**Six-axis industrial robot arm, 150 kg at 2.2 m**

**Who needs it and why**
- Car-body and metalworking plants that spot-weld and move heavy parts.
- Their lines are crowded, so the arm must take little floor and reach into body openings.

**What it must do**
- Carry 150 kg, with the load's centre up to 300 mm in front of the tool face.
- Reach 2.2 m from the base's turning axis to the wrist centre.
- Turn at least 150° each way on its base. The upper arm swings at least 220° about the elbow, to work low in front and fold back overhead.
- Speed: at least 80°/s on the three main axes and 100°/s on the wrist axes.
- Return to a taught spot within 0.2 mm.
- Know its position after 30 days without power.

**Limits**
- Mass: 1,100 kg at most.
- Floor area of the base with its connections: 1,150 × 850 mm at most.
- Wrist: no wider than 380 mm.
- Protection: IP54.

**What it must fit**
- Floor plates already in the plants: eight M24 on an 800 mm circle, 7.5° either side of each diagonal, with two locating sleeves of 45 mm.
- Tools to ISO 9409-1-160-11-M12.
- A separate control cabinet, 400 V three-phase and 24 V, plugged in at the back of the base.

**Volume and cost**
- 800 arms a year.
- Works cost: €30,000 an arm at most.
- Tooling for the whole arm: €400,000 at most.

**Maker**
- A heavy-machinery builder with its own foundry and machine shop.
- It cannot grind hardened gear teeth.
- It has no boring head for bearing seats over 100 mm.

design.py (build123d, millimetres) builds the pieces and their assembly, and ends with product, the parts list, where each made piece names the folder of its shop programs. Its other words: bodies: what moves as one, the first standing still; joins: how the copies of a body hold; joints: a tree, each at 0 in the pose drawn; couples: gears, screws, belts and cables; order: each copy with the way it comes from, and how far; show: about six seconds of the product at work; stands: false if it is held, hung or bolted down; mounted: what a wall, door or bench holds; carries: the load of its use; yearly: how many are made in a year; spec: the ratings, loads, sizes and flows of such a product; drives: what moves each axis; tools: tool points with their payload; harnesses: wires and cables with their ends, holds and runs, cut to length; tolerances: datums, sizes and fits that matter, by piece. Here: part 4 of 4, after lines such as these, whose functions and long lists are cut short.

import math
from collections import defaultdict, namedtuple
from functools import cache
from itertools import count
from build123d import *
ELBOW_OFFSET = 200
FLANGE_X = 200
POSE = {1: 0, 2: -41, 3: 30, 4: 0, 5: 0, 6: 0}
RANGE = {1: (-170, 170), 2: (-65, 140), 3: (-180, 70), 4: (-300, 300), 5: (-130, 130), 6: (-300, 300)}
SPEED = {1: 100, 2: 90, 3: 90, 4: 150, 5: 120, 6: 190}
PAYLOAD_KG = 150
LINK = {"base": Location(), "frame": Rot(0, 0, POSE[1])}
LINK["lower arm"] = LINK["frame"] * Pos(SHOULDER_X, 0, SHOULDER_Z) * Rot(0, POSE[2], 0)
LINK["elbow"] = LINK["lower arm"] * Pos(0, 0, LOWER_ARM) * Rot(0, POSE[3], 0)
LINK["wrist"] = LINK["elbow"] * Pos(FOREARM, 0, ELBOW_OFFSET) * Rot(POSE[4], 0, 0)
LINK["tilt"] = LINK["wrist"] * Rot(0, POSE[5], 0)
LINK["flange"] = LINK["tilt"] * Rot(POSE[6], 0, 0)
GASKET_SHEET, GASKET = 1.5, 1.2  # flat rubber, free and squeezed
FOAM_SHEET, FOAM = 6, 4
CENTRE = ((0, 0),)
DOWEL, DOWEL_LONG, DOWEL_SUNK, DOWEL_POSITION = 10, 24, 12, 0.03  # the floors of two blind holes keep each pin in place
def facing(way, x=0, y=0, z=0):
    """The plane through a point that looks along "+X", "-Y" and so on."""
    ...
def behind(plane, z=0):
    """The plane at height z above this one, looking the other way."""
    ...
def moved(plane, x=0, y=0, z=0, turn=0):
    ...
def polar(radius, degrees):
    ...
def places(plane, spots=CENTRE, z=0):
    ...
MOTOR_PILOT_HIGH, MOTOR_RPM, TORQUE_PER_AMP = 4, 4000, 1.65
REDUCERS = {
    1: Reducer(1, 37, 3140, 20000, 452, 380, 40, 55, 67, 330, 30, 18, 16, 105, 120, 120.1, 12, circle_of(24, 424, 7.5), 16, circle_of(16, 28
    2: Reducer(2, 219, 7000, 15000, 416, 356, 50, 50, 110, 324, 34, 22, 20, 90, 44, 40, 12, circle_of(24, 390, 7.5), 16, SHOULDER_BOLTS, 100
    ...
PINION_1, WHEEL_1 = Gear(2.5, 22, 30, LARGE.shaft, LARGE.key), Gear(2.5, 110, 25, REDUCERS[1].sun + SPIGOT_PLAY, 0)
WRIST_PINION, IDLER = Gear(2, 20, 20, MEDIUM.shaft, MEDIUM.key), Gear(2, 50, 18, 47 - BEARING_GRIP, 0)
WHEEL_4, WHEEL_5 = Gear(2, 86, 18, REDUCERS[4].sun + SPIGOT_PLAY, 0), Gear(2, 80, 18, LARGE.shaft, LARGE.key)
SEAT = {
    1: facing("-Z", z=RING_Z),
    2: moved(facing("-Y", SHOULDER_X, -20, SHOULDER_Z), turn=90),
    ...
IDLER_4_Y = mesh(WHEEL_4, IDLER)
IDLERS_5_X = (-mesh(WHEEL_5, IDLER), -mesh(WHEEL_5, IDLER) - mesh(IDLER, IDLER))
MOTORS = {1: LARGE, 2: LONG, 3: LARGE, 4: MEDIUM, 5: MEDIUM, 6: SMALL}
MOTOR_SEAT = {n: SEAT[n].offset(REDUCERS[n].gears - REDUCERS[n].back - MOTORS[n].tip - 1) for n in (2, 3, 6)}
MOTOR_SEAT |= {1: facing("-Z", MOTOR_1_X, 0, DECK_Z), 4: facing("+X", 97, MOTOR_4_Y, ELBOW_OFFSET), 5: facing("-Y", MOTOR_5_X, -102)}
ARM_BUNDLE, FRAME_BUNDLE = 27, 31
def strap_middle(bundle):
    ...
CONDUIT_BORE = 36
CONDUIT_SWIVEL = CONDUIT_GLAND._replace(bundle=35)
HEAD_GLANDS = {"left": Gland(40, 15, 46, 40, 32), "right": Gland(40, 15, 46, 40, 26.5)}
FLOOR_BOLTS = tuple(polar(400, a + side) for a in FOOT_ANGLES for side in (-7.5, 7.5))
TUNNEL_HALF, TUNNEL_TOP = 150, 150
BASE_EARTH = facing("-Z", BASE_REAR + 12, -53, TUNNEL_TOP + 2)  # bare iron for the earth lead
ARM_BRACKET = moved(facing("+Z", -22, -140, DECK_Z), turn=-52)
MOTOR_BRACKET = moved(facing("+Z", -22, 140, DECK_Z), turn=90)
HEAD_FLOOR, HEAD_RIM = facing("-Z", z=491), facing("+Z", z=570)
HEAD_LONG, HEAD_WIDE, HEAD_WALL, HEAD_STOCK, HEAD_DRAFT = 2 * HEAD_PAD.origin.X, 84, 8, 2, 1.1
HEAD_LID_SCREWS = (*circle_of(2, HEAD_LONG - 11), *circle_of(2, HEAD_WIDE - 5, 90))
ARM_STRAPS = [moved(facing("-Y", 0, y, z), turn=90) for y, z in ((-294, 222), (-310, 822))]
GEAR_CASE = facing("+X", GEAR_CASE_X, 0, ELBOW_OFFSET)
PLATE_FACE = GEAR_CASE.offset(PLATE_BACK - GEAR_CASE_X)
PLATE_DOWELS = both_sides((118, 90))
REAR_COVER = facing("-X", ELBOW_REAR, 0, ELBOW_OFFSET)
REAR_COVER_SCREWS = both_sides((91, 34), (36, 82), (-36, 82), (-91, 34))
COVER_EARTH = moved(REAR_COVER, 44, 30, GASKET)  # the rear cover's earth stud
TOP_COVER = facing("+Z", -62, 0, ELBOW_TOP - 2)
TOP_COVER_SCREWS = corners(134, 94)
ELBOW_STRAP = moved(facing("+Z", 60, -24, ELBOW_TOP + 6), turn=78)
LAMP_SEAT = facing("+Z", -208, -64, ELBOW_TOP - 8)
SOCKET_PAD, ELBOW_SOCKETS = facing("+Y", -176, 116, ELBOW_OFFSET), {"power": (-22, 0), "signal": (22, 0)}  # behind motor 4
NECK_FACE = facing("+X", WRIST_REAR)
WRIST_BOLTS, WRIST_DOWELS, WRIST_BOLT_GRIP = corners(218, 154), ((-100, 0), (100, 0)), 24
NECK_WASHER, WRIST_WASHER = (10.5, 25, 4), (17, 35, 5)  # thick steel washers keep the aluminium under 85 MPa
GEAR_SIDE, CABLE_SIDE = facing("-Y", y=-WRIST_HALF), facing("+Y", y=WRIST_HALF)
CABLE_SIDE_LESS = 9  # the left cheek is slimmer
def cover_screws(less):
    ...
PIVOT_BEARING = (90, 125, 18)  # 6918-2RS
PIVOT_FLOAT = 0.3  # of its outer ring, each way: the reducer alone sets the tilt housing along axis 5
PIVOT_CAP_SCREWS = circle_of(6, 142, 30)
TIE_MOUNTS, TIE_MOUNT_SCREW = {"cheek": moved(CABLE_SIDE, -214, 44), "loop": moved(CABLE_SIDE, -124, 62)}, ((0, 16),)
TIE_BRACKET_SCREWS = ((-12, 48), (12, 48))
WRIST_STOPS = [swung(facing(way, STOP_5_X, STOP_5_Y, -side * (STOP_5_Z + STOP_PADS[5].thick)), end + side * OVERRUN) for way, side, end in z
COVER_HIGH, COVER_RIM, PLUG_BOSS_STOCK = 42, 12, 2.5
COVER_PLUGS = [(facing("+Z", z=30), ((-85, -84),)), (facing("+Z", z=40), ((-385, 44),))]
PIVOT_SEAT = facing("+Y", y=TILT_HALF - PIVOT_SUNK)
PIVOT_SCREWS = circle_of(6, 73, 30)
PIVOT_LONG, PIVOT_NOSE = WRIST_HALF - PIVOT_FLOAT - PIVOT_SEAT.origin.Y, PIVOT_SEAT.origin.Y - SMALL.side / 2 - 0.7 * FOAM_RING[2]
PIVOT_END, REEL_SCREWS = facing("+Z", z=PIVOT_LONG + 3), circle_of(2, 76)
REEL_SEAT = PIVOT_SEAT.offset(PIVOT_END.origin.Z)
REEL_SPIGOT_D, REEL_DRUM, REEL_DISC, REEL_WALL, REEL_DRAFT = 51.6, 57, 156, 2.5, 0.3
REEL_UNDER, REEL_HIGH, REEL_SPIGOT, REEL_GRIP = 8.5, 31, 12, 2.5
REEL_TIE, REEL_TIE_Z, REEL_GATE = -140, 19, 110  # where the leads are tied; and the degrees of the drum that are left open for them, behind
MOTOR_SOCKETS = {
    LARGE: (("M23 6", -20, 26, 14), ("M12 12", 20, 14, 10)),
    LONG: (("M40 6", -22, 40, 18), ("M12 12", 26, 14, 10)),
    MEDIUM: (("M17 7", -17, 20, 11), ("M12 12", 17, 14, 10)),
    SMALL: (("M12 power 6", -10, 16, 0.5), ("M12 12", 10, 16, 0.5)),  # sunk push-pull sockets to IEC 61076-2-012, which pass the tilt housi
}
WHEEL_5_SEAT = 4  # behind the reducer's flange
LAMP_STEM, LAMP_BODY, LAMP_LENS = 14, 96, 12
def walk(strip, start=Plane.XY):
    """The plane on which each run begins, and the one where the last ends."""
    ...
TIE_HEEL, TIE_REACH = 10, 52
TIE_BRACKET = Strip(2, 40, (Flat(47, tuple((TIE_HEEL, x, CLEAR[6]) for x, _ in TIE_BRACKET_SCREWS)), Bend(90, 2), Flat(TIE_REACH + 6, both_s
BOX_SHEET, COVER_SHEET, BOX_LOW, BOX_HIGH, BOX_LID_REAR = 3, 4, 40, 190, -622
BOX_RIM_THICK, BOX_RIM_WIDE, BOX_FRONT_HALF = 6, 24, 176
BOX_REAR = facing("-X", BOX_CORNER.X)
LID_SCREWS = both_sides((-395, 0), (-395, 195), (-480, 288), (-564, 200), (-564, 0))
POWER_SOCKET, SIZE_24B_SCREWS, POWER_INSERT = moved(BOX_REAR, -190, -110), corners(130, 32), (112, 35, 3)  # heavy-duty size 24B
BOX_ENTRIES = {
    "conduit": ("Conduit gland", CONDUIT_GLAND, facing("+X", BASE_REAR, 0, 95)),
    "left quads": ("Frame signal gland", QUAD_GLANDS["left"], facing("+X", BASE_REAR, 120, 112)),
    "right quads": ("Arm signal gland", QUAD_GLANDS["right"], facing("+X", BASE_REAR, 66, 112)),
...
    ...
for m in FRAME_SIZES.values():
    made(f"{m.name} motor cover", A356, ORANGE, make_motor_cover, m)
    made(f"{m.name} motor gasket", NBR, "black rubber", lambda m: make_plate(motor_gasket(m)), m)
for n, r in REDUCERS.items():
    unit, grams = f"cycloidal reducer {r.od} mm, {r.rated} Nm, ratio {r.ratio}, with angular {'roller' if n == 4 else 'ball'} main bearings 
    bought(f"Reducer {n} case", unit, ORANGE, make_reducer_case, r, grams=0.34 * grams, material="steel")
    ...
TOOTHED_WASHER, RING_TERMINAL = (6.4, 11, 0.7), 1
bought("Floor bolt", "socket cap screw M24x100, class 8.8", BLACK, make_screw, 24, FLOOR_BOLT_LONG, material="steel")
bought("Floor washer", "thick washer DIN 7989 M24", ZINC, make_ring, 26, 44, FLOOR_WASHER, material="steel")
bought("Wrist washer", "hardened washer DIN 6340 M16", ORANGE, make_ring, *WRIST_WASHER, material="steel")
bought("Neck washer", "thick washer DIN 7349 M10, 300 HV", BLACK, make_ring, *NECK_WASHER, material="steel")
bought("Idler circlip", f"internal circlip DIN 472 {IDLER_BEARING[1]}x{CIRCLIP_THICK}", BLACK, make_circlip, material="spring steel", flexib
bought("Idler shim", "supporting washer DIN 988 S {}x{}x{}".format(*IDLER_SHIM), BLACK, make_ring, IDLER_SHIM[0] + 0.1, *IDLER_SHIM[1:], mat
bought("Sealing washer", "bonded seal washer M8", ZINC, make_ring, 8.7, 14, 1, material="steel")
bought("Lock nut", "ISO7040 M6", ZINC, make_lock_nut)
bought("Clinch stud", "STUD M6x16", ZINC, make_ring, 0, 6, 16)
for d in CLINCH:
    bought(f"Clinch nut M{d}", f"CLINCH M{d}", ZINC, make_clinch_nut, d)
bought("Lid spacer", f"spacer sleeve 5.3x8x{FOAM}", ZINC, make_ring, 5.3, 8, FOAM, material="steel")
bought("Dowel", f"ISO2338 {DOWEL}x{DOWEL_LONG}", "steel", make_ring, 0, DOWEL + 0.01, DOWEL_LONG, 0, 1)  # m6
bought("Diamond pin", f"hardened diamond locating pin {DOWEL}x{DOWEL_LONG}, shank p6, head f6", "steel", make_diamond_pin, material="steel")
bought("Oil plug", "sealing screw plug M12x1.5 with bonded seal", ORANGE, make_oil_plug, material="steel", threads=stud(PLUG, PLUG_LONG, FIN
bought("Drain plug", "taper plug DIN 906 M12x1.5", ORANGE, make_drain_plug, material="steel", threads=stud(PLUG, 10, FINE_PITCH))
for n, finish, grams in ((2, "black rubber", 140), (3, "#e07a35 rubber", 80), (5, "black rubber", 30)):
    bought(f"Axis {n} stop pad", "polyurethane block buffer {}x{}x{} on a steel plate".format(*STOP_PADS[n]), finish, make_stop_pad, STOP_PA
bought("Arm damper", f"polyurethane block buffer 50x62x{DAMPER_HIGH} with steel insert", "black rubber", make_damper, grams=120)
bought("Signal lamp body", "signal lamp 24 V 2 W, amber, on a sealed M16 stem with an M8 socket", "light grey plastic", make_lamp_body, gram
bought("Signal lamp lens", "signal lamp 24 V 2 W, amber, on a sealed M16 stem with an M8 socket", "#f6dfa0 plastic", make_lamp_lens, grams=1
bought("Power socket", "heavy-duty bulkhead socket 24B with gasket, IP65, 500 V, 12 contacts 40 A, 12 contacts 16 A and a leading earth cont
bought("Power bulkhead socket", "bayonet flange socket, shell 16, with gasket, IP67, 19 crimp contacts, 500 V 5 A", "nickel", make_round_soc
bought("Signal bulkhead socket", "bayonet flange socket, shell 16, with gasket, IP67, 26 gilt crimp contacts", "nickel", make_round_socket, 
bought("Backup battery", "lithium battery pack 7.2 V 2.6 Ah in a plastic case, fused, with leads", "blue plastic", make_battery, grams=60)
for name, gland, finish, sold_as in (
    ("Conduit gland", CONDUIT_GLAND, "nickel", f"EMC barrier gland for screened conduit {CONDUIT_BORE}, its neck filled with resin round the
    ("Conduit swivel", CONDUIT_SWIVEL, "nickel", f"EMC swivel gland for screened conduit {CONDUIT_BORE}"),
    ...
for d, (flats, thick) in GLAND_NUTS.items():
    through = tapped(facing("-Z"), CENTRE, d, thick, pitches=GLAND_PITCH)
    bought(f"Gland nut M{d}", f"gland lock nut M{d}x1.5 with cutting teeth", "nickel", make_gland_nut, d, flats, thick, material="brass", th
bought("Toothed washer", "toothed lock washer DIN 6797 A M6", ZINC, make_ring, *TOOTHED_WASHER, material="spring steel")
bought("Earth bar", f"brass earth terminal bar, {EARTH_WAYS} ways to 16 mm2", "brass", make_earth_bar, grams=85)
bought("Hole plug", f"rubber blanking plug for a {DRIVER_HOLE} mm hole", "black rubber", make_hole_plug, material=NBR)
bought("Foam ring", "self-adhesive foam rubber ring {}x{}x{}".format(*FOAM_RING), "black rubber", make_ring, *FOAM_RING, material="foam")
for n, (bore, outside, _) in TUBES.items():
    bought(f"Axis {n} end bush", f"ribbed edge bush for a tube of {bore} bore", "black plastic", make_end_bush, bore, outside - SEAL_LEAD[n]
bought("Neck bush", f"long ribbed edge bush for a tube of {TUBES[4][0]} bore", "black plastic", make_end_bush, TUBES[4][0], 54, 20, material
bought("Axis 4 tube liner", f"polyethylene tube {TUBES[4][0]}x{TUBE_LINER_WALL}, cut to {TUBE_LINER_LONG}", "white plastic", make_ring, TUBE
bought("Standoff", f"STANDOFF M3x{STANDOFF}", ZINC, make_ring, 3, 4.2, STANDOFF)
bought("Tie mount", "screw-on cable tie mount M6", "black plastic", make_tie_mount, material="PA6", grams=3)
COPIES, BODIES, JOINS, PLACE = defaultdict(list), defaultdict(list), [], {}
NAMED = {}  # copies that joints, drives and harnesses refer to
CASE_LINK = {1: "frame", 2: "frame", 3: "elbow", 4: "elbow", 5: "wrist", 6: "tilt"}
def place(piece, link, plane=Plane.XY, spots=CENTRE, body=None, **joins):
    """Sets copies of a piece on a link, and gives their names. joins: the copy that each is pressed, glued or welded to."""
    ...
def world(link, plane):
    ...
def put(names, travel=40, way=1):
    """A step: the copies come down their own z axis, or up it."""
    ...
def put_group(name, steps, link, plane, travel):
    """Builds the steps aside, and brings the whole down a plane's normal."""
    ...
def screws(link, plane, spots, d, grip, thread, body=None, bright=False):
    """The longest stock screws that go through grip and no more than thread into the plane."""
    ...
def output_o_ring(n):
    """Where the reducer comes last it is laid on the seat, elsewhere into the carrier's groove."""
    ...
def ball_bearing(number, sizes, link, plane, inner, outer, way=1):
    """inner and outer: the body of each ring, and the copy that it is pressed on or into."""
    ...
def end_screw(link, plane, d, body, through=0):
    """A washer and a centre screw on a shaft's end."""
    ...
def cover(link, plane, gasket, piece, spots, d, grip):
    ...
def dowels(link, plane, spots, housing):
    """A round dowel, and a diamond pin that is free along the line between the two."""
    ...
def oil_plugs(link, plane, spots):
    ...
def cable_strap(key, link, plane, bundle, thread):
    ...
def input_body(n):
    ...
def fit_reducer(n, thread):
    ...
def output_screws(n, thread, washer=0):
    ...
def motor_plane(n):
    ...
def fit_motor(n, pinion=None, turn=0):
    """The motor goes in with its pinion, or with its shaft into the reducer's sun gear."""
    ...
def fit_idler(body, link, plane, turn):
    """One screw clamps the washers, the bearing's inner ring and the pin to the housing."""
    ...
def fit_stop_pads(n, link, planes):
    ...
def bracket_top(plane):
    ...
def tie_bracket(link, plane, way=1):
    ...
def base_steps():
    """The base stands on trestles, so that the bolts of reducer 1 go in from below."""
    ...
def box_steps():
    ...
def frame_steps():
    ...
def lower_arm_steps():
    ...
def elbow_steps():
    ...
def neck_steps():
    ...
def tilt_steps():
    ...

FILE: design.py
def wrist_steps():
    link, housing, rear = "wrist", "Wrist housing-1", behind(NECK_FACE)
    steps = [put(place("Wrist housing", link)), *fit_stop_pads(5, link, WRIST_STOPS)]
    steps += [*put_group("tilt housing", tilt_steps(), "tilt", SEAT[6], 290), output_o_ring(5), *fit_reducer(5, 17), output_screws(5, 17)]
    bearing = ball_bearing("6918-2RS", PIVOT_BEARING, link, CABLE_SIDE.offset(-PIVOT_BEARING[2] - PIVOT_FLOAT), ("tilt", "Hollow pivot-1"), (link, None), -1)
    pivot = [put(place("Hollow pivot", "tilt", PIVOT_SEAT)), bearing, put(place("Foam ring", "tilt", behind(PIVOT_SEAT, -PIVOT_NOSE), glue="Hollow pivot-1"))]
    steps += [*put_group("pivot", pivot, "tilt", PIVOT_SEAT, 100), screws("tilt", PIVOT_SEAT, PIVOT_SCREWS, 8, PIVOT_LONG + 3, 12, "tilt")]
    steps += [put(place("Bearing cap", link, CABLE_SIDE)), screws(link, CABLE_SIDE, PIVOT_CAP_SCREWS, 6, COVER_SHEET, 12, link)]
    for plane in TIE_MOUNTS.values():
        steps += [put(place("Tie mount", link, plane)), screws(link, plane, TIE_MOUNT_SCREW, 6, 3, 10, link)]
    steps += fit_motor(5, "Wrist pinion", 180 / WRIST_PINION.teeth)
    wheel = behind(SEAT[5], -WHEEL_5_SEAT)
    steps += [put(place("Axis 5 wheel", link, wheel, body="wheel 5")), *end_screw(link, wheel.offset(WHEEL_5.width), 8, "wheel 5")]
    for body, x, turn in zip(("first idler 5", "second idler 5"), IDLERS_5_X, (180 / IDLER.teeth, 0)):
        steps += fit_idler(body, link, moved(GEAR_SIDE, x), turn)
    steps += cover(link, GEAR_SIDE, "Gear cover gasket", "Wrist gear cover", cover_screws(0), 6, COVER_RIM)
    steps += [oil_plugs(link, GEAR_SIDE.offset(GASKET + plane.origin.Z), spots) for plane, spots in COVER_PLUGS]
    steps += [dowels(link, rear, WRIST_DOWELS, housing), tie_bracket(link, moved(behind(rear, TIE_BRACKET.thick), turn=180), -1), screws(link, rear, TIE_BRACKET_SCREWS, 6, TIE_BRACKET.thick, 10, link)]
    steps = put_group(link, steps, link, NECK_FACE, 100)
    for side in (1, -1):
        pair = [spot for spot in WRIST_BOLTS if spot[0] * side > 0]
        for step in put(place("Wrist washer", link, rear.offset(WRIST_BOLT_GRIP), pair)), screws(link, rear, pair, 16, WRIST_BOLT_GRIP + WRIST_WASHER[2], 32):
            steps.append({"put": step["put"], "path": [list(world(link, rear).z_dir * 70), list(world(link, rear).x_dir * side * 100)]})
    return steps


def closing_steps():
    """The covers and straps that go on over the harnesses."""
    inside, rim = moved(behind(REAR_COVER, GASKET), turn=180), facing("+Z", z=BOX_HIGH + BOX_RIM_THICK)
    lid = [put(place("Elbow rear cover", "elbow", REAR_COVER.offset(GASKET))), put(place("Clinch stud", "elbow", inside.offset(-COVER_SHEET), [*TIE_BRACKET_SCREWS, *spots_on(inside, COVER_EARTH)], press="Elbow rear cover-1"), 20, -1)]
    lid += [tie_bracket("elbow", inside), put(place("Lock nut", "elbow", inside.offset(TIE_BRACKET.thick), TIE_BRACKET_SCREWS), 15)]
    lid += [put(place("Toothed washer", "elbow", behind(COVER_EARTH)), 15), put(place("Lock nut", "elbow", behind(COVER_EARTH, -TOOTHED_WASHER[2] - RING_TERMINAL)), 15)]
    steps = [put(place("Rear cover gasket", "elbow", REAR_COVER)), *put_group("rear cover", lid, "elbow", REAR_COVER, 100), screws("elbow", REAR_COVER, REAR_COVER_SCREWS, 6, GASKET + COVER_SHEET, 12)]
    steps += [put(place("Axis 5 cable reel", "tilt", moved(REEL_SEAT, turn=REEL_TIE))), screws("tilt", REEL_SEAT, REEL_SCREWS, 4, REEL_GRIP, 8)]  # it hangs on the leads while motor 6 is plugged
    steps += cover("wrist", CABLE_SIDE, "Cable cover gasket", "Wrist cable cover", cover_screws(CABLE_SIDE_LESS), 6, COVER_RIM)
    steps += cover("elbow", TOP_COVER, "Top cover gasket", "Elbow top cover", TOP_COVER_SCREWS, 6, COVER_SHEET)
    for key, seat in STRAP_SEATS.items():
        steps += cable_strap(key, *seat)
    gasket, lid, lid_screws = cover("frame", HEAD_RIM, "Cable head gasket", "Cable head lid", HEAD_LID_SCREWS, 4, COVER_SHEET)
    steps += [gasket | {"travel": 25}, {"put": lid["put"], "path": [[-16, 19, 5], [0, 0, 55], [0, 200, 0]]}, lid_screws | {"travel": 200}]  # the lid slides in under the rear stop
    steps += [put(place("Hole plug", "base", BOX_REAR, driver_holes(), press="Box wall-1"), 10), screws("base", BASE_EARTH, CENTRE, 6, RING_TERMINAL, 11) | {"travel": TUNNEL_TOP + 20}]
    steps += [put(place("Lid gasket", "base", rim.offset(FOAM - FOAM_SHEET))), put(place("Lid spacer", "base", rim, LID_SCREWS), 10), put(place("Box lid", "base", rim.offset(FOAM)))]
    return [*steps, screws("base", rim, LID_SCREWS, 5, FOAM + box_lid().thick, BOX_RIM_THICK)]


STRAP_SEATS = {
    "left": ("frame", bracket_top(MOTOR_BRACKET), FRAME_BUNDLE, 9),
    "right": ("frame", bracket_top(ARM_BRACKET), ARM_BUNDLE, 9),
    "low": ("lower arm", ARM_STRAPS[0], ARM_BUNDLE, 11),
    "high": ("lower arm", ARM_STRAPS[1], ARM_BUNDLE, 11),
    "top": ("elbow", ELBOW_STRAP, ARM_BUNDLE, 11),
}
# Last, the six gear rooms are leak tested and filled through their plugs; the oil is no piece
ORDER = base_steps() + box_steps() + frame_steps() + lower_arm_steps() + elbow_steps() + neck_steps() + wrist_steps() + closing_steps()

# ---------------------------------------------------------------- joints and drives

LINKS = list(LINK)
TURNS_ABOUT = {1: "+Z", 2: "+Y", 3: "+Y", 4: "+X", 5: "+Y", 6: "+X"}
AXIS = {n: world(LINKS[n], facing(way)) for n, way in TURNS_ABOUT.items()}
EFFICIENCY, REDUCER_PEAK = 0.8, 2.5
# The spur stages, from each reducer back to its motor: body, where it turns, gear, copy
SPUR_STAGES = {
    1: [("wheel 1", SEAT[1], WHEEL_1, "Axis 1 wheel-1"), ("rotor 1", MOTOR_SEAT[1], PINION_1, NAMED["pinion", 1])],
    4: [
        ("wheel 4", SEAT[4], WHEEL_4, "Axis 4 wheel-1"),
        ("idler 4", moved(GEAR_CASE, IDLER_4_Y, 0, 36), IDLER, NAMED["idler 4"]),
        ("rotor 4", MOTOR_SEAT[4], WRIST_PINION, NAMED["pinion", 4]),
    ],
    5: [
        ("wheel 5", SEAT[5], WHEEL_5, "Axis 5 wheel-1"),
        ("first idler 5", moved(GEAR_SIDE, IDLERS_5_X[0], 0, 16), IDLER, NAMED["first idler 5"]),
        ("second idler 5", moved(GEAR_SIDE, IDLERS_5_X[1], 0, 16), IDLER, NAMED["second idler 5"]),
        ("rotor 5", MOTOR_SEAT[5], WRIST_PINION, NAMED["pinion", 5]),
    ],
}
RATIO = {n: r.ratio * (SPUR_STAGES[n][0][2].teeth / SPUR_STAGES[n][-1][2].teeth if n in SPUR_STAGES else 1) for n, r in REDUCERS.items()}
# At the joint: what the reducer bears, or what the motor gives through the gearing if that is less
RATED = {n: round(min(r.rated, MOTORS[n].rating.torque * RATIO[n] * EFFICIENCY)) for n, r in REDUCERS.items()}
PEAK = {n: round(min(REDUCER_PEAK * r.rated, MOTORS[n].rating.peak * RATIO[n] * EFFICIENCY)) for n, r in REDUCERS.items()}
# The ranges are the controller's; the stops of axes 1, 2, 3 and 5 meet within two degrees beyond them
JOINTS, COUPLES, DRIVES = [], [], []
for n, axis in AXIS.items():
    link, name = CASE_LINK[n], f"axis {n}"
    JOINTS.append({"name": name, "type": "hinge", "on": LINKS[n - 1], "moves": LINKS[n], "at": list(world(link, SEAT[n]).origin), "axis": list(axis.z_dir), "range": [end - POSE[n] for end in RANGE[n]]})
    DRIVES.append({"joint": name, "by": [NAMED["stator", n], NAMED["rotor", n]], "rated": RATED[n], "peak": PEAK[n], "speed": SPEED[n], "brake": True})
    train = SPUR_STAGES.get(n, [(f"rotor {n}", MOTOR_SEAT[n])])
    JOINTS += [{"name": body, "type": "hinge", "on": link, "moves": body, "at": list(world(link, plane).origin), "axis": list(axis.z_dir)} for body, plane, *_ in train]
    ratio = REDUCERS[n].ratio * (-1 if link == LINKS[n] else 1)
    COUPLES.append({"follows": input_body(n), "drive": name, "ratio": ratio, "between": [f"Reducer {n} input gear-1", f"Reducer {n} carrier-1"], "unit": True})
    COUPLES += [{"follows": b[0], "drive": a[0], "ratio": -a[2].teeth / b[2].teeth, "between": [b[3], a[3]]} for a, b in zip(train, train[1:])]

WORK_POSES = (((-50, 35, 5, 0, 50, 0), 1.2), ((-50, 30, 15, 45, 70, 150), 0.8), ((0, -10, 0, 0, 0, 0), 0.9), ((60, 25, -20, -90, -70, -160), 1.1), ((60, 45, 10, 0, 35, 0), 1.0), (POSE.values(), 1.2))
SHOW = [{"move": {f"axis {n}": angle - POSE[n] for n, angle in enumerate(pose, 1)}, "seconds": seconds} for pose, seconds in WORK_POSES]


# ---------------------------------------------------------------- wiring

# The controller stands in a cabinet of its own, with the servo drives, fuses, contactors and stop buttons; a stop opens the
# release line's contact, so that all brakes close, and the contactors once the drives have braked the arm.
# Rails, from the cabinet:
#   400 V three-phase, one servo drive a motor, at the power socket: 24 A for axis 2, 13 A for 1 and 3, 3 to 4 A for the wrist
#   24 V 5 A for the brakes, fused at 6 A, at the power socket: the release line, and a steady line for the release buttons
#   24 V 0.3 A for the measurement board, at the serial socket; a 7.2 V battery keeps it counting turns
# Motors 1 to 4 each have one screened cable for power, from the socket, and brake, from the brake release board. Motors 5 and 6
# and the lamp, which the release line lights through its own fuse, share a fifth as far as the elbow's socket.
# From the box to the cable head their fine-stranded cores lie loose in one screened conduit, which swivels under the head. None is over 4 mm2,
# and they twist by 415 degrees a metre on the 410 that lie along axis 1. Jackets and screens begin in the head, whose glands clamp the screens all round.
# Motor 2 has two cores for each phase and for earth: each has a contact of its own in the box, and the pair fills one 10 mm2 crimp at the motor.
# Through axes 4 and 5 the cores run in sleeves.
# Each motor has two thin screened quads all the way to the measurement board: sine and cosine; excitation and thermistor.
# They leave the box by glands of their own, and pass axis 1 outside the conduit.
# The socket's leading earth contact feeds a bar, which earths the box, the base, the elbow's rear cover, and each motor with the link that it is screwed to.

MOTOR_AMPS = {n: round(RATED[n] / RATIO[n] / EFFICIENCY / TORQUE_PER_AMP, 1) for n in MOTORS}
# Plug, motors, side of the cable head, cores a phase, their mm2, diameter
POWER_CABLES = (("power1", (1,), "left", 1, 4, 13), ("power2", (2,), "left", 2, 4, 18), ("power3", (3,), "right", 1, 4, 13), ("power4", (4,), "right", 1, 0.75, 9.5), ("power", (5, 6), "right", 1, 0.75, 12.5))
QUAD_D, BOND_MM2 = 3.6, 10
BRAKE_AMPS = {1: 1, 2: 1, 3: 1, 4: 0.7, 5: 0.7, 6: 0.45}
LAMP_AMPS = 0.1
ROUND_PLUGS = {"power": "M23 19", "signal": "M23 26", "serial": "M23 26"}  # bayonet plugs of shell size 16
BRAKE_INLET = "+24V", "RELEASE", "GND", "GND"
BRAKE_OUTLET = *(f"BRAKE{n}" for n in MOTORS), "LAMP", *["GND"] * 7
SERIAL_LINK = "+24V", "GND", "RX+", "RX-", "TX+", "TX-"
SIGNAL_COLOURS = "white", "brown", "green", "yellow", "black"
LAMP_CORES = [("LAMP", "orange", LAMP_AMPS), ("GND", "blue", LAMP_AMPS)]
EARTH_CORE, COVER_EARTH_PIN = ("PE", "green-yellow", 0), 15


def resolver_nets(n):
    """Two quads, each with its screen's drain wire."""
    bridge = (n + 1) // 2
    return f"SIN{n}+", f"SIN{n}-", f"COS{n}+", f"COS{n}-", "SCREEN", f"EXC{bridge}+", f"EXC{bridge}-", f"PTC{n - 1}", f"PTC{n}" if n < 6 else "GND", "SCREEN"


def motor_cores(n):
    """Net, colour and amps of each core."""
    return [*((f"{phase}{n}", colour, MOTOR_AMPS[n]) for phase, colour in zip("UVW", ("brown", "black", "grey"))), EARTH_CORE]


def brake_cores(n):
    return [(f"BRAKE{n}", "red", BRAKE_AMPS[n]), ("GND", "blue", BRAKE_AMPS[n])]


def at(link, *point):
    return list((LINK[link] * Pos(*point)).position)


def along(link, *direction):
    return list((Vector(at(link, *direction)) - LINK[link].position).normalized())


def way(link, *points):
    return [at(link, *point) for point in points]


def mouth(plane, **words):
    row = plane.z_dir.cross(Vector(words["exit"])) if "exit" in words else plane.x_dir
    return {"at": list(plane.origin), "out": list(plane.z_dir), "row": list(row), **words}


def motor_ends(n, **words):
    m, ends = MOTORS[n], {}
    for use, (kind, y, _, high) in zip(("power", "signal"), MOTOR_SOCKETS[m]):
        socket = Plane(motor_plane(n).location * facing("+X", m.side / 2 + high, y, m.sockets_z).location)
        ends[f"{use}{n}"] = mouth(world(CASE_LINK[n], socket), on=NAMED["housing", n], by=kind, keyed="by its label", **words)
    return ends


def socket_back(key, wall):
    return mouth(behind(PLACE[NAMED[key]], -ROUND_SOCKET_DEEP), on=wall, drawn=NAMED[key], by=ROUND_PLUGS[key], keyed="by its insert", fitted_in_place=True)


def strap_hold(key):
    link, plane, bundle, _ = STRAP_SEATS[key]
    middle = world(link, plane.offset(strap_middle(bundle)))
    return {"by": NAMED[key], "at": list(middle.origin), "along": list(middle.x_dir)}


def tie_hold(link):
    bridge = moved(walk(TIE_BRACKET, PLACE[NAMED["tie", link]])[-2], TIE_REACH - 4, 0, -TIE_BRACKET.thick - 9)
    return {"tie": NAMED["tie", link], "at": list(bridge.origin), "along": list(bridge.x_dir)}


def quads(n, start, first_pin, end, end_pin=1):
    cores = [[net, str(first_pin + k), str(end_pin + k), colour, 0.05 * net.startswith("EXC")] for k, (net, colour) in enumerate(zip(resolver_nets(n), 2 * SIGNAL_COLOURS))]
    return [{"kind": "5x0.14 screened torsion robot cable, twisted quad and drain, 600 V", "d": QUAD_D, "from": start, "to": end, "cores": quad} for quad in (cores[:5], cores[5:])]


def wires(size, start, first_pin, end, cores, end_pin=1):
    return [[net, f"{start}.{first_pin + k}", f"{end}.{end_pin + k}", f"{size} {colour}", amps] for k, (net, colour, amps) in enumerate(cores)]


def wrist_wires(n, start, phase_pin, brake_pin, end):
    return wires("0.75 mm2 flex 600 V", start, phase_pin, end, motor_cores(n)) + wires("0.5 mm2 flex 600 V", start, brake_pin, end, brake_cores(n), 5)


def gland_hold(key, z):
    plane = PLACE[NAMED[key]].offset(z)
    return {"by": NAMED[key], "at": list(plane.origin), "along": list(plane.z_dir)}


def jacket_end(side):
    return gland_hold(f"{side} outlet", -HEAD_WALL) | {"by": "strip", "body": "frame"}


def main_harness():
    """Up through axis 1, along the lower arm, and over the elbow."""
    inlet = behind(POWER_SOCKET, -POWER_INSERT_DEEP)
    ends = {
        "inlet": mouth(inlet, on="Box wall-1", drawn="Power socket-1", by="heavy-duty 24", amps=40, mm2=10, fitted_in_place=True),  # 16 A and 4 mm2 from pin 13 on
        "leading earth": mouth(moved(inlet, -50), on="Power socket-1", by="ferrule"),
        "earth": mouth(moved(EARTH_BAR, z=EARTH_BAR_HIGH, turn=90), on="Earth bar-1", by="ferrule", pitch=EARTH_PITCH),
        "bond": {"on": "Base-1", "by": "ring M6", "at": list(BASE_EARTH.origin), "out": [1, 0, 0], "row": [0, 0, -1]},
        "supply": {"board": "Brake release board-1", "ref": "J1"},
        "brakes": {"board": "Brake release board-1", "ref": "J2"},
        **{f"resolvers{k}": {"board": "Measurement board-1", "ref": f"J{k}", "fitted_in_place": True} for k in (1, 2, 3)},
        **{f"{side} jackets": jacket_end(side) for side in ("left", "right")},
        **motor_ends(1),
        **motor_ends(2),
        **motor_ends(3),
        **motor_ends(4, exit=along("elbow", 1, 0, 0)),
        **{use: mouth(PLACE[NAMED[use]].offset(ROUND_SOCKET_HIGH), on=NAMED[use], by=ROUND_PLUGS[use], exit=along("elbow", 0, 0, 1), keyed="by its insert") for use in ELBOW_SOCKETS},
    }
    for plug, *_ in POWER_CABLES:  # their cables are threaded through the head's glands first
        ends[plug]["fitted_in_place"] = True
    holds = {key: strap_hold(key) for key in STRAP_SEATS} | {"fork": {"at": at("elbow", 72, 70, 342), "along": [0, 1, 0]}}
    holds |= {key: gland_hold(key, gland.high / 2) for key, (_, gland, _) in BOX_ENTRIES.items()} | {"swivel": gland_hold("swivel", CONDUIT_SWIVEL.high / 2)}
    holds |= {f"{side} outlet": gland_hold(f"{side} outlet", gland.high / 2) for side, gland in HEAD_GLANDS.items()}
    holds["resin"] = gland_hold("conduit", -10)
    runs = [
        {"via": ["inlet", 280, [-490, -168, 110], [-470, -95, 108], [-450, -22, 98], "resin"], "cover": "ties"},
        ["inlet", 165, [-500, -160, 105], [-508, -85, 100], "supply"],
        ["leading earth", 170, [-460, -220, 112], "earth"],
        {"via": ["earth", 255, [-428, -145, 112], [-440, -50, 100], "resin"], "cover": "ties"},
        ["earth", 180, [-430, -150, 100], [-425, -100, 88], "earth lead", 155, [-322, -86, 98], [-320, -60, 135], "bond"],
        ["brakes", 132, [-478, -18, 108], "resin"],
        ["resin", 30, "conduit"],
        {"via": ["conduit", 690, [-270, 0, 80], [-180, 0, 56], [-100, 0, 52], [-32, 0, 84], [0, 0, 150], [0, 0, 280], "swivel"], "cover": f"conduit {CONDUIT_BORE}"},
        *(["swivel", 86, f"{side} jackets"] for side in HEAD_GLANDS),
        *([f"{side} jackets", HEAD_WALL + gland.high / 2, f"{side} outlet"] for side, gland in HEAD_GLANDS.items()),
        *({"via": [f"{side} outlet", length, side], "cover": "orange sleeve"} for side, length in zip(HEAD_GLANDS, (150, 143))),
        *({"via": [f"resolvers{k}", length, f"{side} quads"], "cover": "ties"} for k, (side, length) in enumerate((("left", 108), ("right", 180), ("right", 210)), 1)),
        {"via": ["left quads", 965, [-250, 118, 92], [-130, 98, 68], [-35, 66, 80], [0, 38, 135], *way("frame", (0, 34, 280), (0, 36, 440), (-8, 70, 485), (-18, 130, 512)), "left"], "cover": "orange sleeve"},
        {"via": ["right quads", 970, [-270, 55, 112], [-195, -5, 108], [-120, -70, 84], [-35, -68, 84], [0, -38, 135], *way("frame", (0, -34, 280), (0, -36, 440), (-10, -70, 485), (-14, -130, 512)), "right"], "cover": "orange sleeve"},
        ["left", 390, *way("frame", (-50, 275, 475), (-140, 295, 530), (-185, 235, 605)), "power1"],
        ["left", 335, *way("frame", (-45, 262, 485), (-110, 265, 540), (-145, 195, 608)), "signal1"],
        ["left", 505, *way("frame", (-50, 300, 480), (-75, 370, 580), (0, 345, 690)), "power2"],
        ["left", 410, *way("frame", (-10, 282, 482), (20, 345, 560), (100, 335, 645)), "signal2"],
        {"via": ["right", 735, *way("frame", (75, -262, 462), (155, -325, 452), (235, -350, 478), (288, -355, 550), (288, -345, 660), (240, -325, 765)), "low"], "cover": "ties"},
        {"via": ["low", 606, *way("lower arm", (0, -322, 380), (0, -334, 520), (0, -334, 660)), "high"], "cover": "ties"},
        {"via": ["high", 800, *way("elbow", (-2, -330, -55), (-95, -320, 25), (-138, -295, 134), (-112, -260, 226), (-45, -208, 295), (28, -125, 330)), "top"], "cover": "ties"},
        ["top", 96, "fork"],
        {"via": ["fork", 695, *way("elbow", (130, 170, 350), (250, 220, 290), (316, 230, 150), (289, 228, 50), (230, 222, -10)), "power3"], "cover": "orange sleeve"},
        ["fork", 590, *way("elbow", (120, 170, 335), (215, 215, 290), (250, 221, 160), (215, 221, 45)), "signal3"],
        ["fork", 255, *way("elbow", (85, 170, 330)), "power4"],
        ["fork", 225, *way("elbow", (75, 150, 325)), "signal4"],
        ["fork", 425, *way("elbow", (30, 150, 358), (-120, 150, 350)), "power"],
        {"via": ["fork", 370, *way("elbow", (35, 135, 350), (-90, 140, 340)), "signal"], "cover": "braid"},
    ]
    inlet_pins, earth_pins = (f"inlet.{pin}" for pin in count(1)), (f"earth.{pin}" for pin in count(1))
    brake_pins = (f"brakes.{pin + row}" for pin in range(1, 8) for row in (0, 7))
    cables, loose = [], [["PE", next(earth_pins), f"{end}.1", f"{BOND_MM2} mm2 flex green-yellow"] for end in ("leading earth", "bond")]
    for end, motors, side, twins, size, d in POWER_CABLES:
        phases = [core for n in motors for core in motor_cores(n)]
        pairs = [core for n in motors for core in brake_cores(n)] + LAMP_CORES * (end == "power")
        cores = [(next(earth_pins if core == EARTH_CORE else inlet_pins), pin, size, *core) for pin, core in enumerate(phases, 1) for _ in range(twins)]
        cores += [(next(brake_pins), pin, 0.5, *core) for pin, core in enumerate(pairs, len(phases) + 1)]
        if end == "power":
            cores.append((next(earth_pins), COVER_EARTH_PIN, size, *EARTH_CORE))
        first, jacketed = sum(wire[2].startswith(side) for wire in loose), []
        for k, (source, pin, mm2, net, colour, amps) in enumerate(cores, first + 1):
            loose.append([net, source, f"{side} jackets.{k}", f"{mm2} mm2 flex 600 V {colour}", amps / twins if mm2 == size else amps])
            jacketed.append([net, str(k), str(pin), f"{colour} {mm2} mm2", loose[-1][-1]])
        cables.append({"kind": f"{len(cores)}x{size} screened robot cable", "d": d, "from": f"{side} jackets", "to": end, "cores": jacketed})
    loose += [[net, next(inlet_pins), f"supply.{pin}", f"1 mm2 {colour}", 5] for pin, (net, colour) in enumerate(zip(BRAKE_INLET, ("red", "orange", "blue")), 1)]
    for n in MOTORS:
        pin = 11 - n % 2 * 10
        cables += quads(n, f"resolvers{(n + 1) // 2}", pin, *((f"signal{n}", 1) if n < 5 else ("signal", pin)))
    return {"name": "Main", "after": "Elbow top cover-1", "ends": ends, "holds": holds, "runs": runs, "wires": loose, "cables": cables}


def round_reel(*turns):
    """Points (radius, degrees on from the tie, depth under the coil) on the cable reel."""
    return [list(world("tilt", moved(REEL_SEAT, *polar(radius, REEL_TIE + angle), REEL_TIE_Z - depth)).origin) for radius, angle, depth in turns]


def wrist_harness():
    """Inside the upper arm; round axis 5 it lies like a clock spring, which winds and unwinds on the reel without twist"""
    ends = {use: socket_back(use, "Elbow housing-1") for use in ELBOW_SOCKETS} | motor_ends(5, exit=along("wrist", 0, -1, 0)) | motor_ends(6)
    ends["lamp"] = mouth(world("elbow", behind(LAMP_SEAT, -LAMP_STEM)), on="Signal lamp body-1", by="M8 3")
    washer = PLACE["Toothed washer-1"].offset(TOOTHED_WASHER[2])
    ends["cover"] = {"on": "Clinch stud-3", "by": "ring M6", "at": list(washer.origin), "out": along("elbow", 0, 0, 1), "row": list(washer.z_dir)}
    holds = {link: tie_hold(link) for link in ("elbow", "wrist")}
    for k, (key, plane) in enumerate(TIE_MOUNTS.items(), 1):
        holds[key] = {"tie": f"Tie mount-{k}", "at": list(world("wrist", plane.offset(13)).origin), "along": list(world("wrist", plane).x_dir)}
    holds["reel"] = {"tie": "Axis 5 cable reel-1", "at": round_reel((REEL_DRUM / 2 + 6, 0, 0))[0], "along": list(world("tilt", moved(REEL_SEAT, turn=REEL_TIE)).y_dir)}
    coil = round_reel(*((40 + angle / 17, angle, 0) for angle in range(585, 0, -45)))
    runs = [
        {"via": ["power", 125, *way("elbow", (-212, 30, ELBOW_OFFSET)), "elbow"], "cover": "sleeve"},
        ["signal", 155, *way("elbow", (-175, 55, 190), (-214, 20, 192)), "elbow"],
        ["lamp", 200, *way("elbow", (-200, -40, 236), (-196, 30, 230)), "power"],
        ["power", 130, "cover"],
        {"via": ["elbow", 637, *way("elbow", (60, 0, ELBOW_OFFSET), (250, 0, ELBOW_OFFSET)), "wrist"], "cover": "sleeve"},
        {"via": ["wrist", 80, "power5"], "cover": "sleeve"},
        ["wrist", 85, "signal5"],
        {"via": ["wrist", 355, *way("wrist", (-415, 40, 0), (-412, 105, 0), (-370, 138, -8)), "cheek", 93, "loop", 685, *coil, "reel"], "cover": "sleeve"},
        *({"via": ["reel", length, *round_reel((30, -32, 0), (20, -72, 5), (13, -120, 20)), end], "cover": "sleeve"} for end, length in (("power6", 108), ("signal6", 130))),
    ]
    loose = wires("0.34 mm2", "power", 13, "lamp", LAMP_CORES) + wires("0.75 mm2 flex", "power", COVER_EARTH_PIN, "cover", [EARTH_CORE])
    loose += wrist_wires(5, "power", 1, 9, "power5") + wrist_wires(6, "power", 5, 11, "power6")
    cables = quads(5, "signal", 1, "signal5") + quads(6, "signal", 11, "signal6")
    return {"name": "Wrist", "after": "@wrist", "ends": ends, "holds": holds, "runs": runs, "wires": loose, "cables": cables}


def box_harnesses():
    """The measurement board's serial link and battery lead"""
    board = "Measurement board-1"
    serial = {"socket": socket_back("serial", "Box wall-1"), "board": {"board": board, "ref": "J4"}}
    battery = {"pack": mouth(BATTERY.offset(20), on="Backup battery-1", by="lead"), "board": {"board": board, "ref": "J5"}}
    link = [(net, colour, 0.3) for net, colour in zip(SERIAL_LINK, ("red", "blue", *SIGNAL_COLOURS))]
    return [
        {"name": "Serial link", "after": "Elbow top cover-1", "ends": serial, "runs": [{"via": ["socket", 125, "board"], "cover": "twisted"}], "wires": wires("AWG24", "socket", 1, "board", link)},
        {"name": "Battery", "after": "Elbow top cover-1", "ends": battery, "runs": [["pack", 170, "board"]], "wires": wires("AWG24", "pack", 1, "board", (("BATTERY", "red", 0.01), ("GND", "black", 0.01)))},
    ]


HARNESSES = [main_harness(), wrist_harness(), *box_harnesses()]

def copies(name):
    piece = PIECES[name].maker(*PIECES[name].sizes)
    return [location * piece for location in COPIES[name]]


if __name__ == "__main__":
    assembly = Compound(children=[
        *copies("Base"),  # Base
        *copies("Frame"),  # Frame
        *copies("Lower arm"),  # Lower arm
        *copies("Elbow housing"),  # Elbow housing
        *copies("Gear case plate"),  # Gear case plate
        *copies("Neck"),  # Neck
        *copies("Wrist housing"),  # Wrist housing
        *copies("Wrist gear cover"),  # Wrist gear cover
        *copies("Wrist cable cover"),  # Wrist cable cover
        *copies("Tilt housing"),  # Tilt housing
        *copies("Cable head"),  # Cable head
        *copies("Cable head lid"),  # Cable head lid
        *copies("Cable head gasket"),  # Cable head gasket
        *copies("Axis 5 cable reel"),  # Axis 5 cable reel
        *copies("Tool flange"),  # Tool flange
        *copies("Hollow pivot"),  # Hollow pivot
        *copies("Idler pin"),  # Idler pin
        *copies("Axis 1 cable tube"),  # Axis 1 cable tube
        *copies("Axis 4 cable tube"),  # Axis 4 cable tube
        *copies("Axis 1 stop pin"),  # Axis 1 stop pin
        *copies("Axis 1 pinion"),  # Axis 1 pinion
        *copies("Axis 1 wheel"),  # Axis 1 wheel
        *copies("Wrist pinion"),  # Wrist pinion
        *copies("Idler gear"),  # Idler gear
        *copies("Axis 4 wheel"),  # Axis 4 wheel
        *copies("Axis 5 wheel"),  # Axis 5 wheel
        *copies("Box wall"),  # Box wall
        *copies("Box front"),  # Box front
        *copies("Box floor"),  # Box floor
        *copies("Box rim"),  # Box rim
        *copies("Box lid"),  # Box lid
        *copies("Lid gasket"),  # Lid gasket
        *copies("Button membrane"),  # Button membrane
        *copies("Elbow rear cover"),  # Elbow rear cover
        *copies("Elbow top cover"),  # Elbow top cover
        *copies("Calibration cover"),  # Calibration cover
        *copies("Bearing cap"),  # Bearing cap
        *copies("Cable bracket"),  # Cable bracket
        *copies("Tie bracket"),  # Tie bracket
        *copies("Arm cable strap"),  # Arm cable strap
        *copies("Arm cable strap liner"),  # Arm cable strap liner
        *copies("Frame cable strap"),  # Frame cable strap
        *copies("Frame cable strap liner"),  # Frame cable strap liner
        *copies("Rear cover gasket"),  # Rear cover gasket
        *copies("Top cover gasket"),  # Top cover gasket
        *copies("Gear cover gasket"),  # Gear cover gasket
        *copies("Cable cover gasket"),  # Cable cover gasket
        *copies("Measurement board"),  # Measurement board
        *copies("Brake release board"),  # Brake release board
        *copies("Large motor housing"),  # Large motor housing
        *copies("Large motor stator"),  # Large motor stator
        *copies("Large motor rotor"),  # Large motor rotor
        *copies("Large motor bearing"),  # Large motor bearing
        *copies("Large motor brake"),  # Large motor brake
        *copies("Large motor resolver"),  # Large motor resolver
        *copies("Long motor housing"),  # Long motor housing
        *copies("Long motor stator"),  # Long motor stator
        *copies("Long motor rotor"),  # Long motor rotor
        *copies("Long motor bearing"),  # Long motor bearing
        *copies("Long motor brake"),  # Long motor brake
        *copies("Long motor resolver"),  # Long motor resolver
        *copies("Medium motor housing"),  # Medium motor housing
        *copies("Medium motor stator"),  # Medium motor stator
        *copies("Medium motor rotor"),  # Medium motor rotor
        *copies("Medium motor bearing"),  # Medium motor bearing
        *copies("Medium motor brake"),  # Medium motor brake
        *copies("Medium motor resolver"),  # Medium motor resolver
        *copies("Small motor housing"),  # Small motor housing
        *copies("Small motor stator"),  # Small motor stator
        *copies("Small motor rotor"),  # Small motor rotor
        *copies("Small motor bearing"),  # Small motor bearing
        *copies("Small motor brake"),  # Small motor brake
        *copies("Small motor resolver"),  # Small motor resolver
        *copies("Large motor cover"),  # Large motor cover
        *copies("Large motor gasket"),  # Large motor gasket
        *copies("Medium motor cover"),  # Medium motor cover
        *copies("Medium motor gasket"),  # Medium motor gasket
        *copies("Small motor cover"),  # Small motor cover
        *copies("Small motor gasket"),  # Small motor gasket
        *copies("Reducer 1 case"),  # Reducer 1 case
        *copies("Reducer 1 carrier"),  # Reducer 1 carrier
        *copies("Reducer 1 main bearing"),  # Reducer 1 main bearing
        *copies("Reducer 1 cycloid disc"),  # Reducer 1 cycloid disc
        *copies("Reducer 1 crankshaft"),  # Reducer 1 crankshaft
        *copies("Reducer 1 input gear"),  # Reducer 1 input gear
        *copies("Reducer 1 oil seal"),  # Reducer 1 oil seal
        *copies("Reducer 2 case"),  # Reducer 2 case
        *copies("Reducer 2 carrier"),  # Reducer 2 carrier
        *copies("Reducer 2 main bearing"),  # Reducer 2 main bearing
        *copies("Reducer 2 cycloid disc"),  # Reducer 2 cycloid disc
        *copies("Reducer 2 crankshaft"),  # Reducer 2 crankshaft
        *copies("Reducer 2 input gear"),  # Reducer 2 input gear
        *copies("Reducer 2 oil seal"),  # Reducer 2 oil seal
        *copies("Reducer 3 case"),  # Reducer 3 case
        *copies("Reducer 3 carrier"),  # Reducer 3 carrier
        *copies("Reducer 3 main bearing"),  # Reducer 3 main bearing
        *copies("Reducer 3 cycloid disc"),  # Reducer 3 cycloid disc
        *copies("Reducer 3 crankshaft"),  # Reducer 3 crankshaft
        *copies("Reducer 3 input gear"),  # Reducer 3 input gear
        *copies("Reducer 3 oil seal"),  # Reducer 3 oil seal
        *copies("Reducer 4 case"),  # Reducer 4 case
        *copies("Reducer 4 carrier"),  # Reducer 4 carrier
        *copies("Reducer 4 main bearing"),  # Reducer 4 main bearing
        *copies("Reducer 4 cycloid disc"),  # Reducer 4 cycloid disc
        *copies("Reducer 4 crankshaft"),  # Reducer 4 crankshaft
        *copies("Reducer 4 input gear"),  # Reducer 4 input gear
        *copies("Reducer 4 oil seal"),  # Reducer 4 oil seal
        *copies("Reducer 5 case"),  # Reducer 5 case
        *copies("Reducer 5 carrier"),  # Reducer 5 carrier
        *copies("Reducer 5 main bearing"),  # Reducer 5 main bearing
        *copies("Reducer 5 cycloid disc"),  # Reducer 5 cycloid disc
        *copies("Reducer 5 crankshaft"),  # Reducer 5 crankshaft
        *copies("Reducer 5 input gear"),  # Reducer 5 input gear
        *copies("Reducer 5 oil seal"),  # Reducer 5 oil seal
        *copies("Reducer 6 case"),  # Reducer 6 case
        *copies("Reducer 6 carrier"),  # Reducer 6 carrier
        *copies("Reducer 6 main bearing"),  # Reducer 6 main bearing
        *copies("Reducer 6 cycloid disc"),  # Reducer 6 cycloid disc
        *copies("Reducer 6 crankshaft"),  # Reducer 6 crankshaft
        *copies("Reducer 6 input gear"),  # Reducer 6 input gear
        *copies("Reducer 6 oil seal"),  # Reducer 6 oil seal
        *copies("Floor bolt"),  # Floor bolt
        *copies("Floor washer"),  # Floor washer
        *copies("Wrist washer"),  # Wrist washer
        *copies("Neck washer"),  # Neck washer
        *copies("Idler circlip"),  # Idler circlip
        *copies("Idler shim"),  # Idler shim
        *copies("Sealing washer"),  # Sealing washer
        *copies("Lock nut"),  # Lock nut
        *copies("Clinch stud"),  # Clinch stud
        *copies("Clinch nut M4"),  # Clinch nut M4
        *copies("Clinch nut M6"),  # Clinch nut M6
        *copies("Lid spacer"),  # Lid spacer
        *copies("Dowel"),  # Dowel
        *copies("Diamond pin"),  # Diamond pin
        *copies("Oil plug"),  # Oil plug
        *copies("Drain plug"),  # Drain plug
        *copies("Axis 2 stop pad"),  # Axis 2 stop pad
        *copies("Axis 3 stop pad"),  # Axis 3 stop pad
        *copies("Axis 5 stop pad"),  # Axis 5 stop pad
        *copies("Arm damper"),  # Arm damper
        *copies("Signal lamp body"),  # Signal lamp body
        *copies("Signal lamp lens"),  # Signal lamp lens
        *copies("Power socket"),  # Power socket
        *copies("Power bulkhead socket"),  # Power bulkhead socket
        *copies("Signal bulkhead socket"),  # Signal bulkhead socket
        *copies("Backup battery"),  # Backup battery
        *copies("Conduit gland"),  # Conduit gland
        *copies("Conduit swivel"),  # Conduit swivel
        *copies("Left head gland"),  # Left head gland
        *copies("Right head gland"),  # Right head gland
        *copies("Frame signal gland"),  # Frame signal gland
        *copies("Arm signal gland"),  # Arm signal gland
        *copies("Earth lead gland"),  # Earth lead gland
        *copies("Gland nut M16"),  # Gland nut M16
        *copies("Gland nut M25"),  # Gland nut M25
        *copies("Gland nut M40"),  # Gland nut M40
        *copies("Toothed washer"),  # Toothed washer
        *copies("Earth bar"),  # Earth bar
        *copies("Hole plug"),  # Hole plug
        *copies("Foam ring"),  # Foam ring
        *copies("Axis 1 end bush"),  # Axis 1 end bush
        *copies("Axis 4 end bush"),  # Axis 4 end bush
        *copies("Neck bush"),  # Neck bush
        *copies("Axis 4 tube liner"),  # Axis 4 tube liner
        *copies("Standoff"),  # Standoff
        *copies("Tie mount"),  # Tie mount
        *copies("Shaft seal 100x120x12"),  # Shaft seal 100x120x12
        *copies("O-ring 383x2.5"),  # O-ring 383x2.5
        *copies("Screw M8x25"),  # Screw M8x25
        *copies("Bearing 6824 inner ring"),  # Bearing 6824 inner ring
        *copies("Bearing 6824 outer ring"),  # Bearing 6824 outer ring
        *copies("Painted screw M12x65"),  # Painted screw M12x65
        *copies("Painted screw M12x180"),  # Painted screw M12x180
        *copies("O-ring 203x2.5"),  # O-ring 203x2.5
        *copies("Screw M16x65"),  # Screw M16x65
        *copies("Screw M5x8"),  # Screw M5x8
        *copies("Screw M3x8"),  # Screw M3x8
        *copies("Screw M3x6"),  # Screw M3x6
        *copies("Screw M4x10"),  # Screw M4x10
        *copies("Screw M8x16"),  # Screw M8x16
        *copies("Painted screw M8x25"),  # Painted screw M8x25
        *copies("End washer M8"),  # End washer M8
        *copies("O-ring 134x2.5"),  # O-ring 134x2.5
        *copies("Painted screw M10x30"),  # Painted screw M10x30
        *copies("Painted screw M5x20"),  # Painted screw M5x20
        *copies("Painted screw M8x16"),  # Painted screw M8x16
        *copies("O-ring 359x2.5"),  # O-ring 359x2.5
        *copies("Painted screw M12x70"),  # Painted screw M12x70
        *copies("Screw M6x16"),  # Screw M6x16
        *copies("Painted screw M6x10"),  # Painted screw M6x10
        *copies("Painted screw M5x10"),  # Painted screw M5x10
        *copies("Screw M5x12"),  # Screw M5x12
        *copies("Screw M8x30"),  # Screw M8x30
        *copies("O-ring 103x2.5"),  # O-ring 103x2.5
        *copies("Painted screw M16x70"),  # Painted screw M16x70
        *copies("O-ring 259x2.5"),  # O-ring 259x2.5
        *copies("Painted screw M10x45"),  # Painted screw M10x45
        *copies("Shaft seal 45x62x7"),  # Shaft seal 45x62x7
        *copies("Bearing 6204 inner ring"),  # Bearing 6204 inner ring
        *copies("Bearing 6204 outer ring"),  # Bearing 6204 outer ring
        *copies("Screw M8x40"),  # Screw M8x40
        *copies("O-ring 183x2.5"),  # O-ring 183x2.5
        *copies("Bearing 6812 inner ring"),  # Bearing 6812 inner ring
        *copies("Bearing 6812 outer ring"),  # Bearing 6812 outer ring
        *copies("Painted screw M10x40"),  # Painted screw M10x40
        *copies("End washer M6"),  # End washer M6
        *copies("Screw M6x12"),  # Screw M6x12
        *copies("O-ring 99x2.5"),  # O-ring 99x2.5
        *copies("O-ring 83x2.5"),  # O-ring 83x2.5
        *copies("Screw M10x45"),  # Screw M10x45
        *copies("Screw M4x12"),  # Screw M4x12
        *copies("O-ring 135x2.5"),  # O-ring 135x2.5
        *copies("Painted screw M8x40"),  # Painted screw M8x40
        *copies("End washer M5"),  # End washer M5
        *copies("O-ring 64x2.5"),  # O-ring 64x2.5
        *copies("Painted screw M6x16"),  # Painted screw M6x16
        *copies("Screw M4x16"),  # Screw M4x16
        *copies("O-ring 53x2.5"),  # O-ring 53x2.5
        *copies("Screw M10x25"),  # Screw M10x25
        *copies("O-ring 122x2.5"),  # O-ring 122x2.5
        *copies("O-ring 163x2.5"),  # O-ring 163x2.5
        *copies("Screw M12x70"),  # Screw M12x70
        *copies("Bearing 6918-2RS inner ring"),  # Bearing 6918-2RS inner ring
        *copies("Bearing 6918-2RS outer ring"),  # Bearing 6918-2RS outer ring
        *copies("Screw M8x80"),  # Screw M8x80
        *copies("Painted screw M6x25"),  # Painted screw M6x25
        *copies("Painted screw M16x60"),  # Painted screw M16x60
        *copies("Painted screw M6x12"),  # Painted screw M6x12
    ])

# Each pair of dowel holes is reamed in one set-up or through one jig, and gauged on every piece
DOWEL_HOLES = {"Elbow housing": (PLATE_FACE, PLATE_DOWELS), "Gear case plate": (behind(PLATE_FACE), PLATE_DOWELS), "Neck": (NECK_FACE, WRIST_DOWELS), "Wrist housing": (behind(NECK_FACE), WRIST_DOWELS)}
TOLERANCES = {
    name: {"features": [{"at": list(hole.position), "size": "H7", "position": DOWEL_POSITION} for hole in places(plane, spots, -DOWEL_SUNK / 2)]}
    for name, (plane, spots) in DOWEL_HOLES.items()
}

product = {
    "name": "Six-axis industrial robot arm, 150 kg, 2.2 m",
    "yearly": 800,
    "pieces": {name: piece.entry for name, piece in PIECES.items()},
    "bodies": {"base": BODIES["base"], **BODIES},
    "joins": JOINS,
    "tolerances": TOLERANCES,
    "joints": JOINTS,
    "couples": COUPLES,
    "drives": DRIVES,
    "tools": [{"on": "Tool flange-1", "at": list(world("flange", facing("+X", FLANGE_X)).origin), "payload_kg": PAYLOAD_KG}],
    "carries": [{"on": ["Tool flange-1"], "newtons": round(9.81 * PAYLOAD_KG)}],
    "harnesses": HARNESSES,
    "order": ORDER,
    "show": SHOW,
    "stands": False,
    "mounted": ["Base-1", *(f"Floor bolt-{k + 1}" for k in range(len(FLOOR_BOLTS)))],
    "spec": {"grams": 900000, "volts": 400, "ip": 54, "mates": [["Tool flange-1", "PCD 160"], ["Base-1", "PCD 800"]]},
}
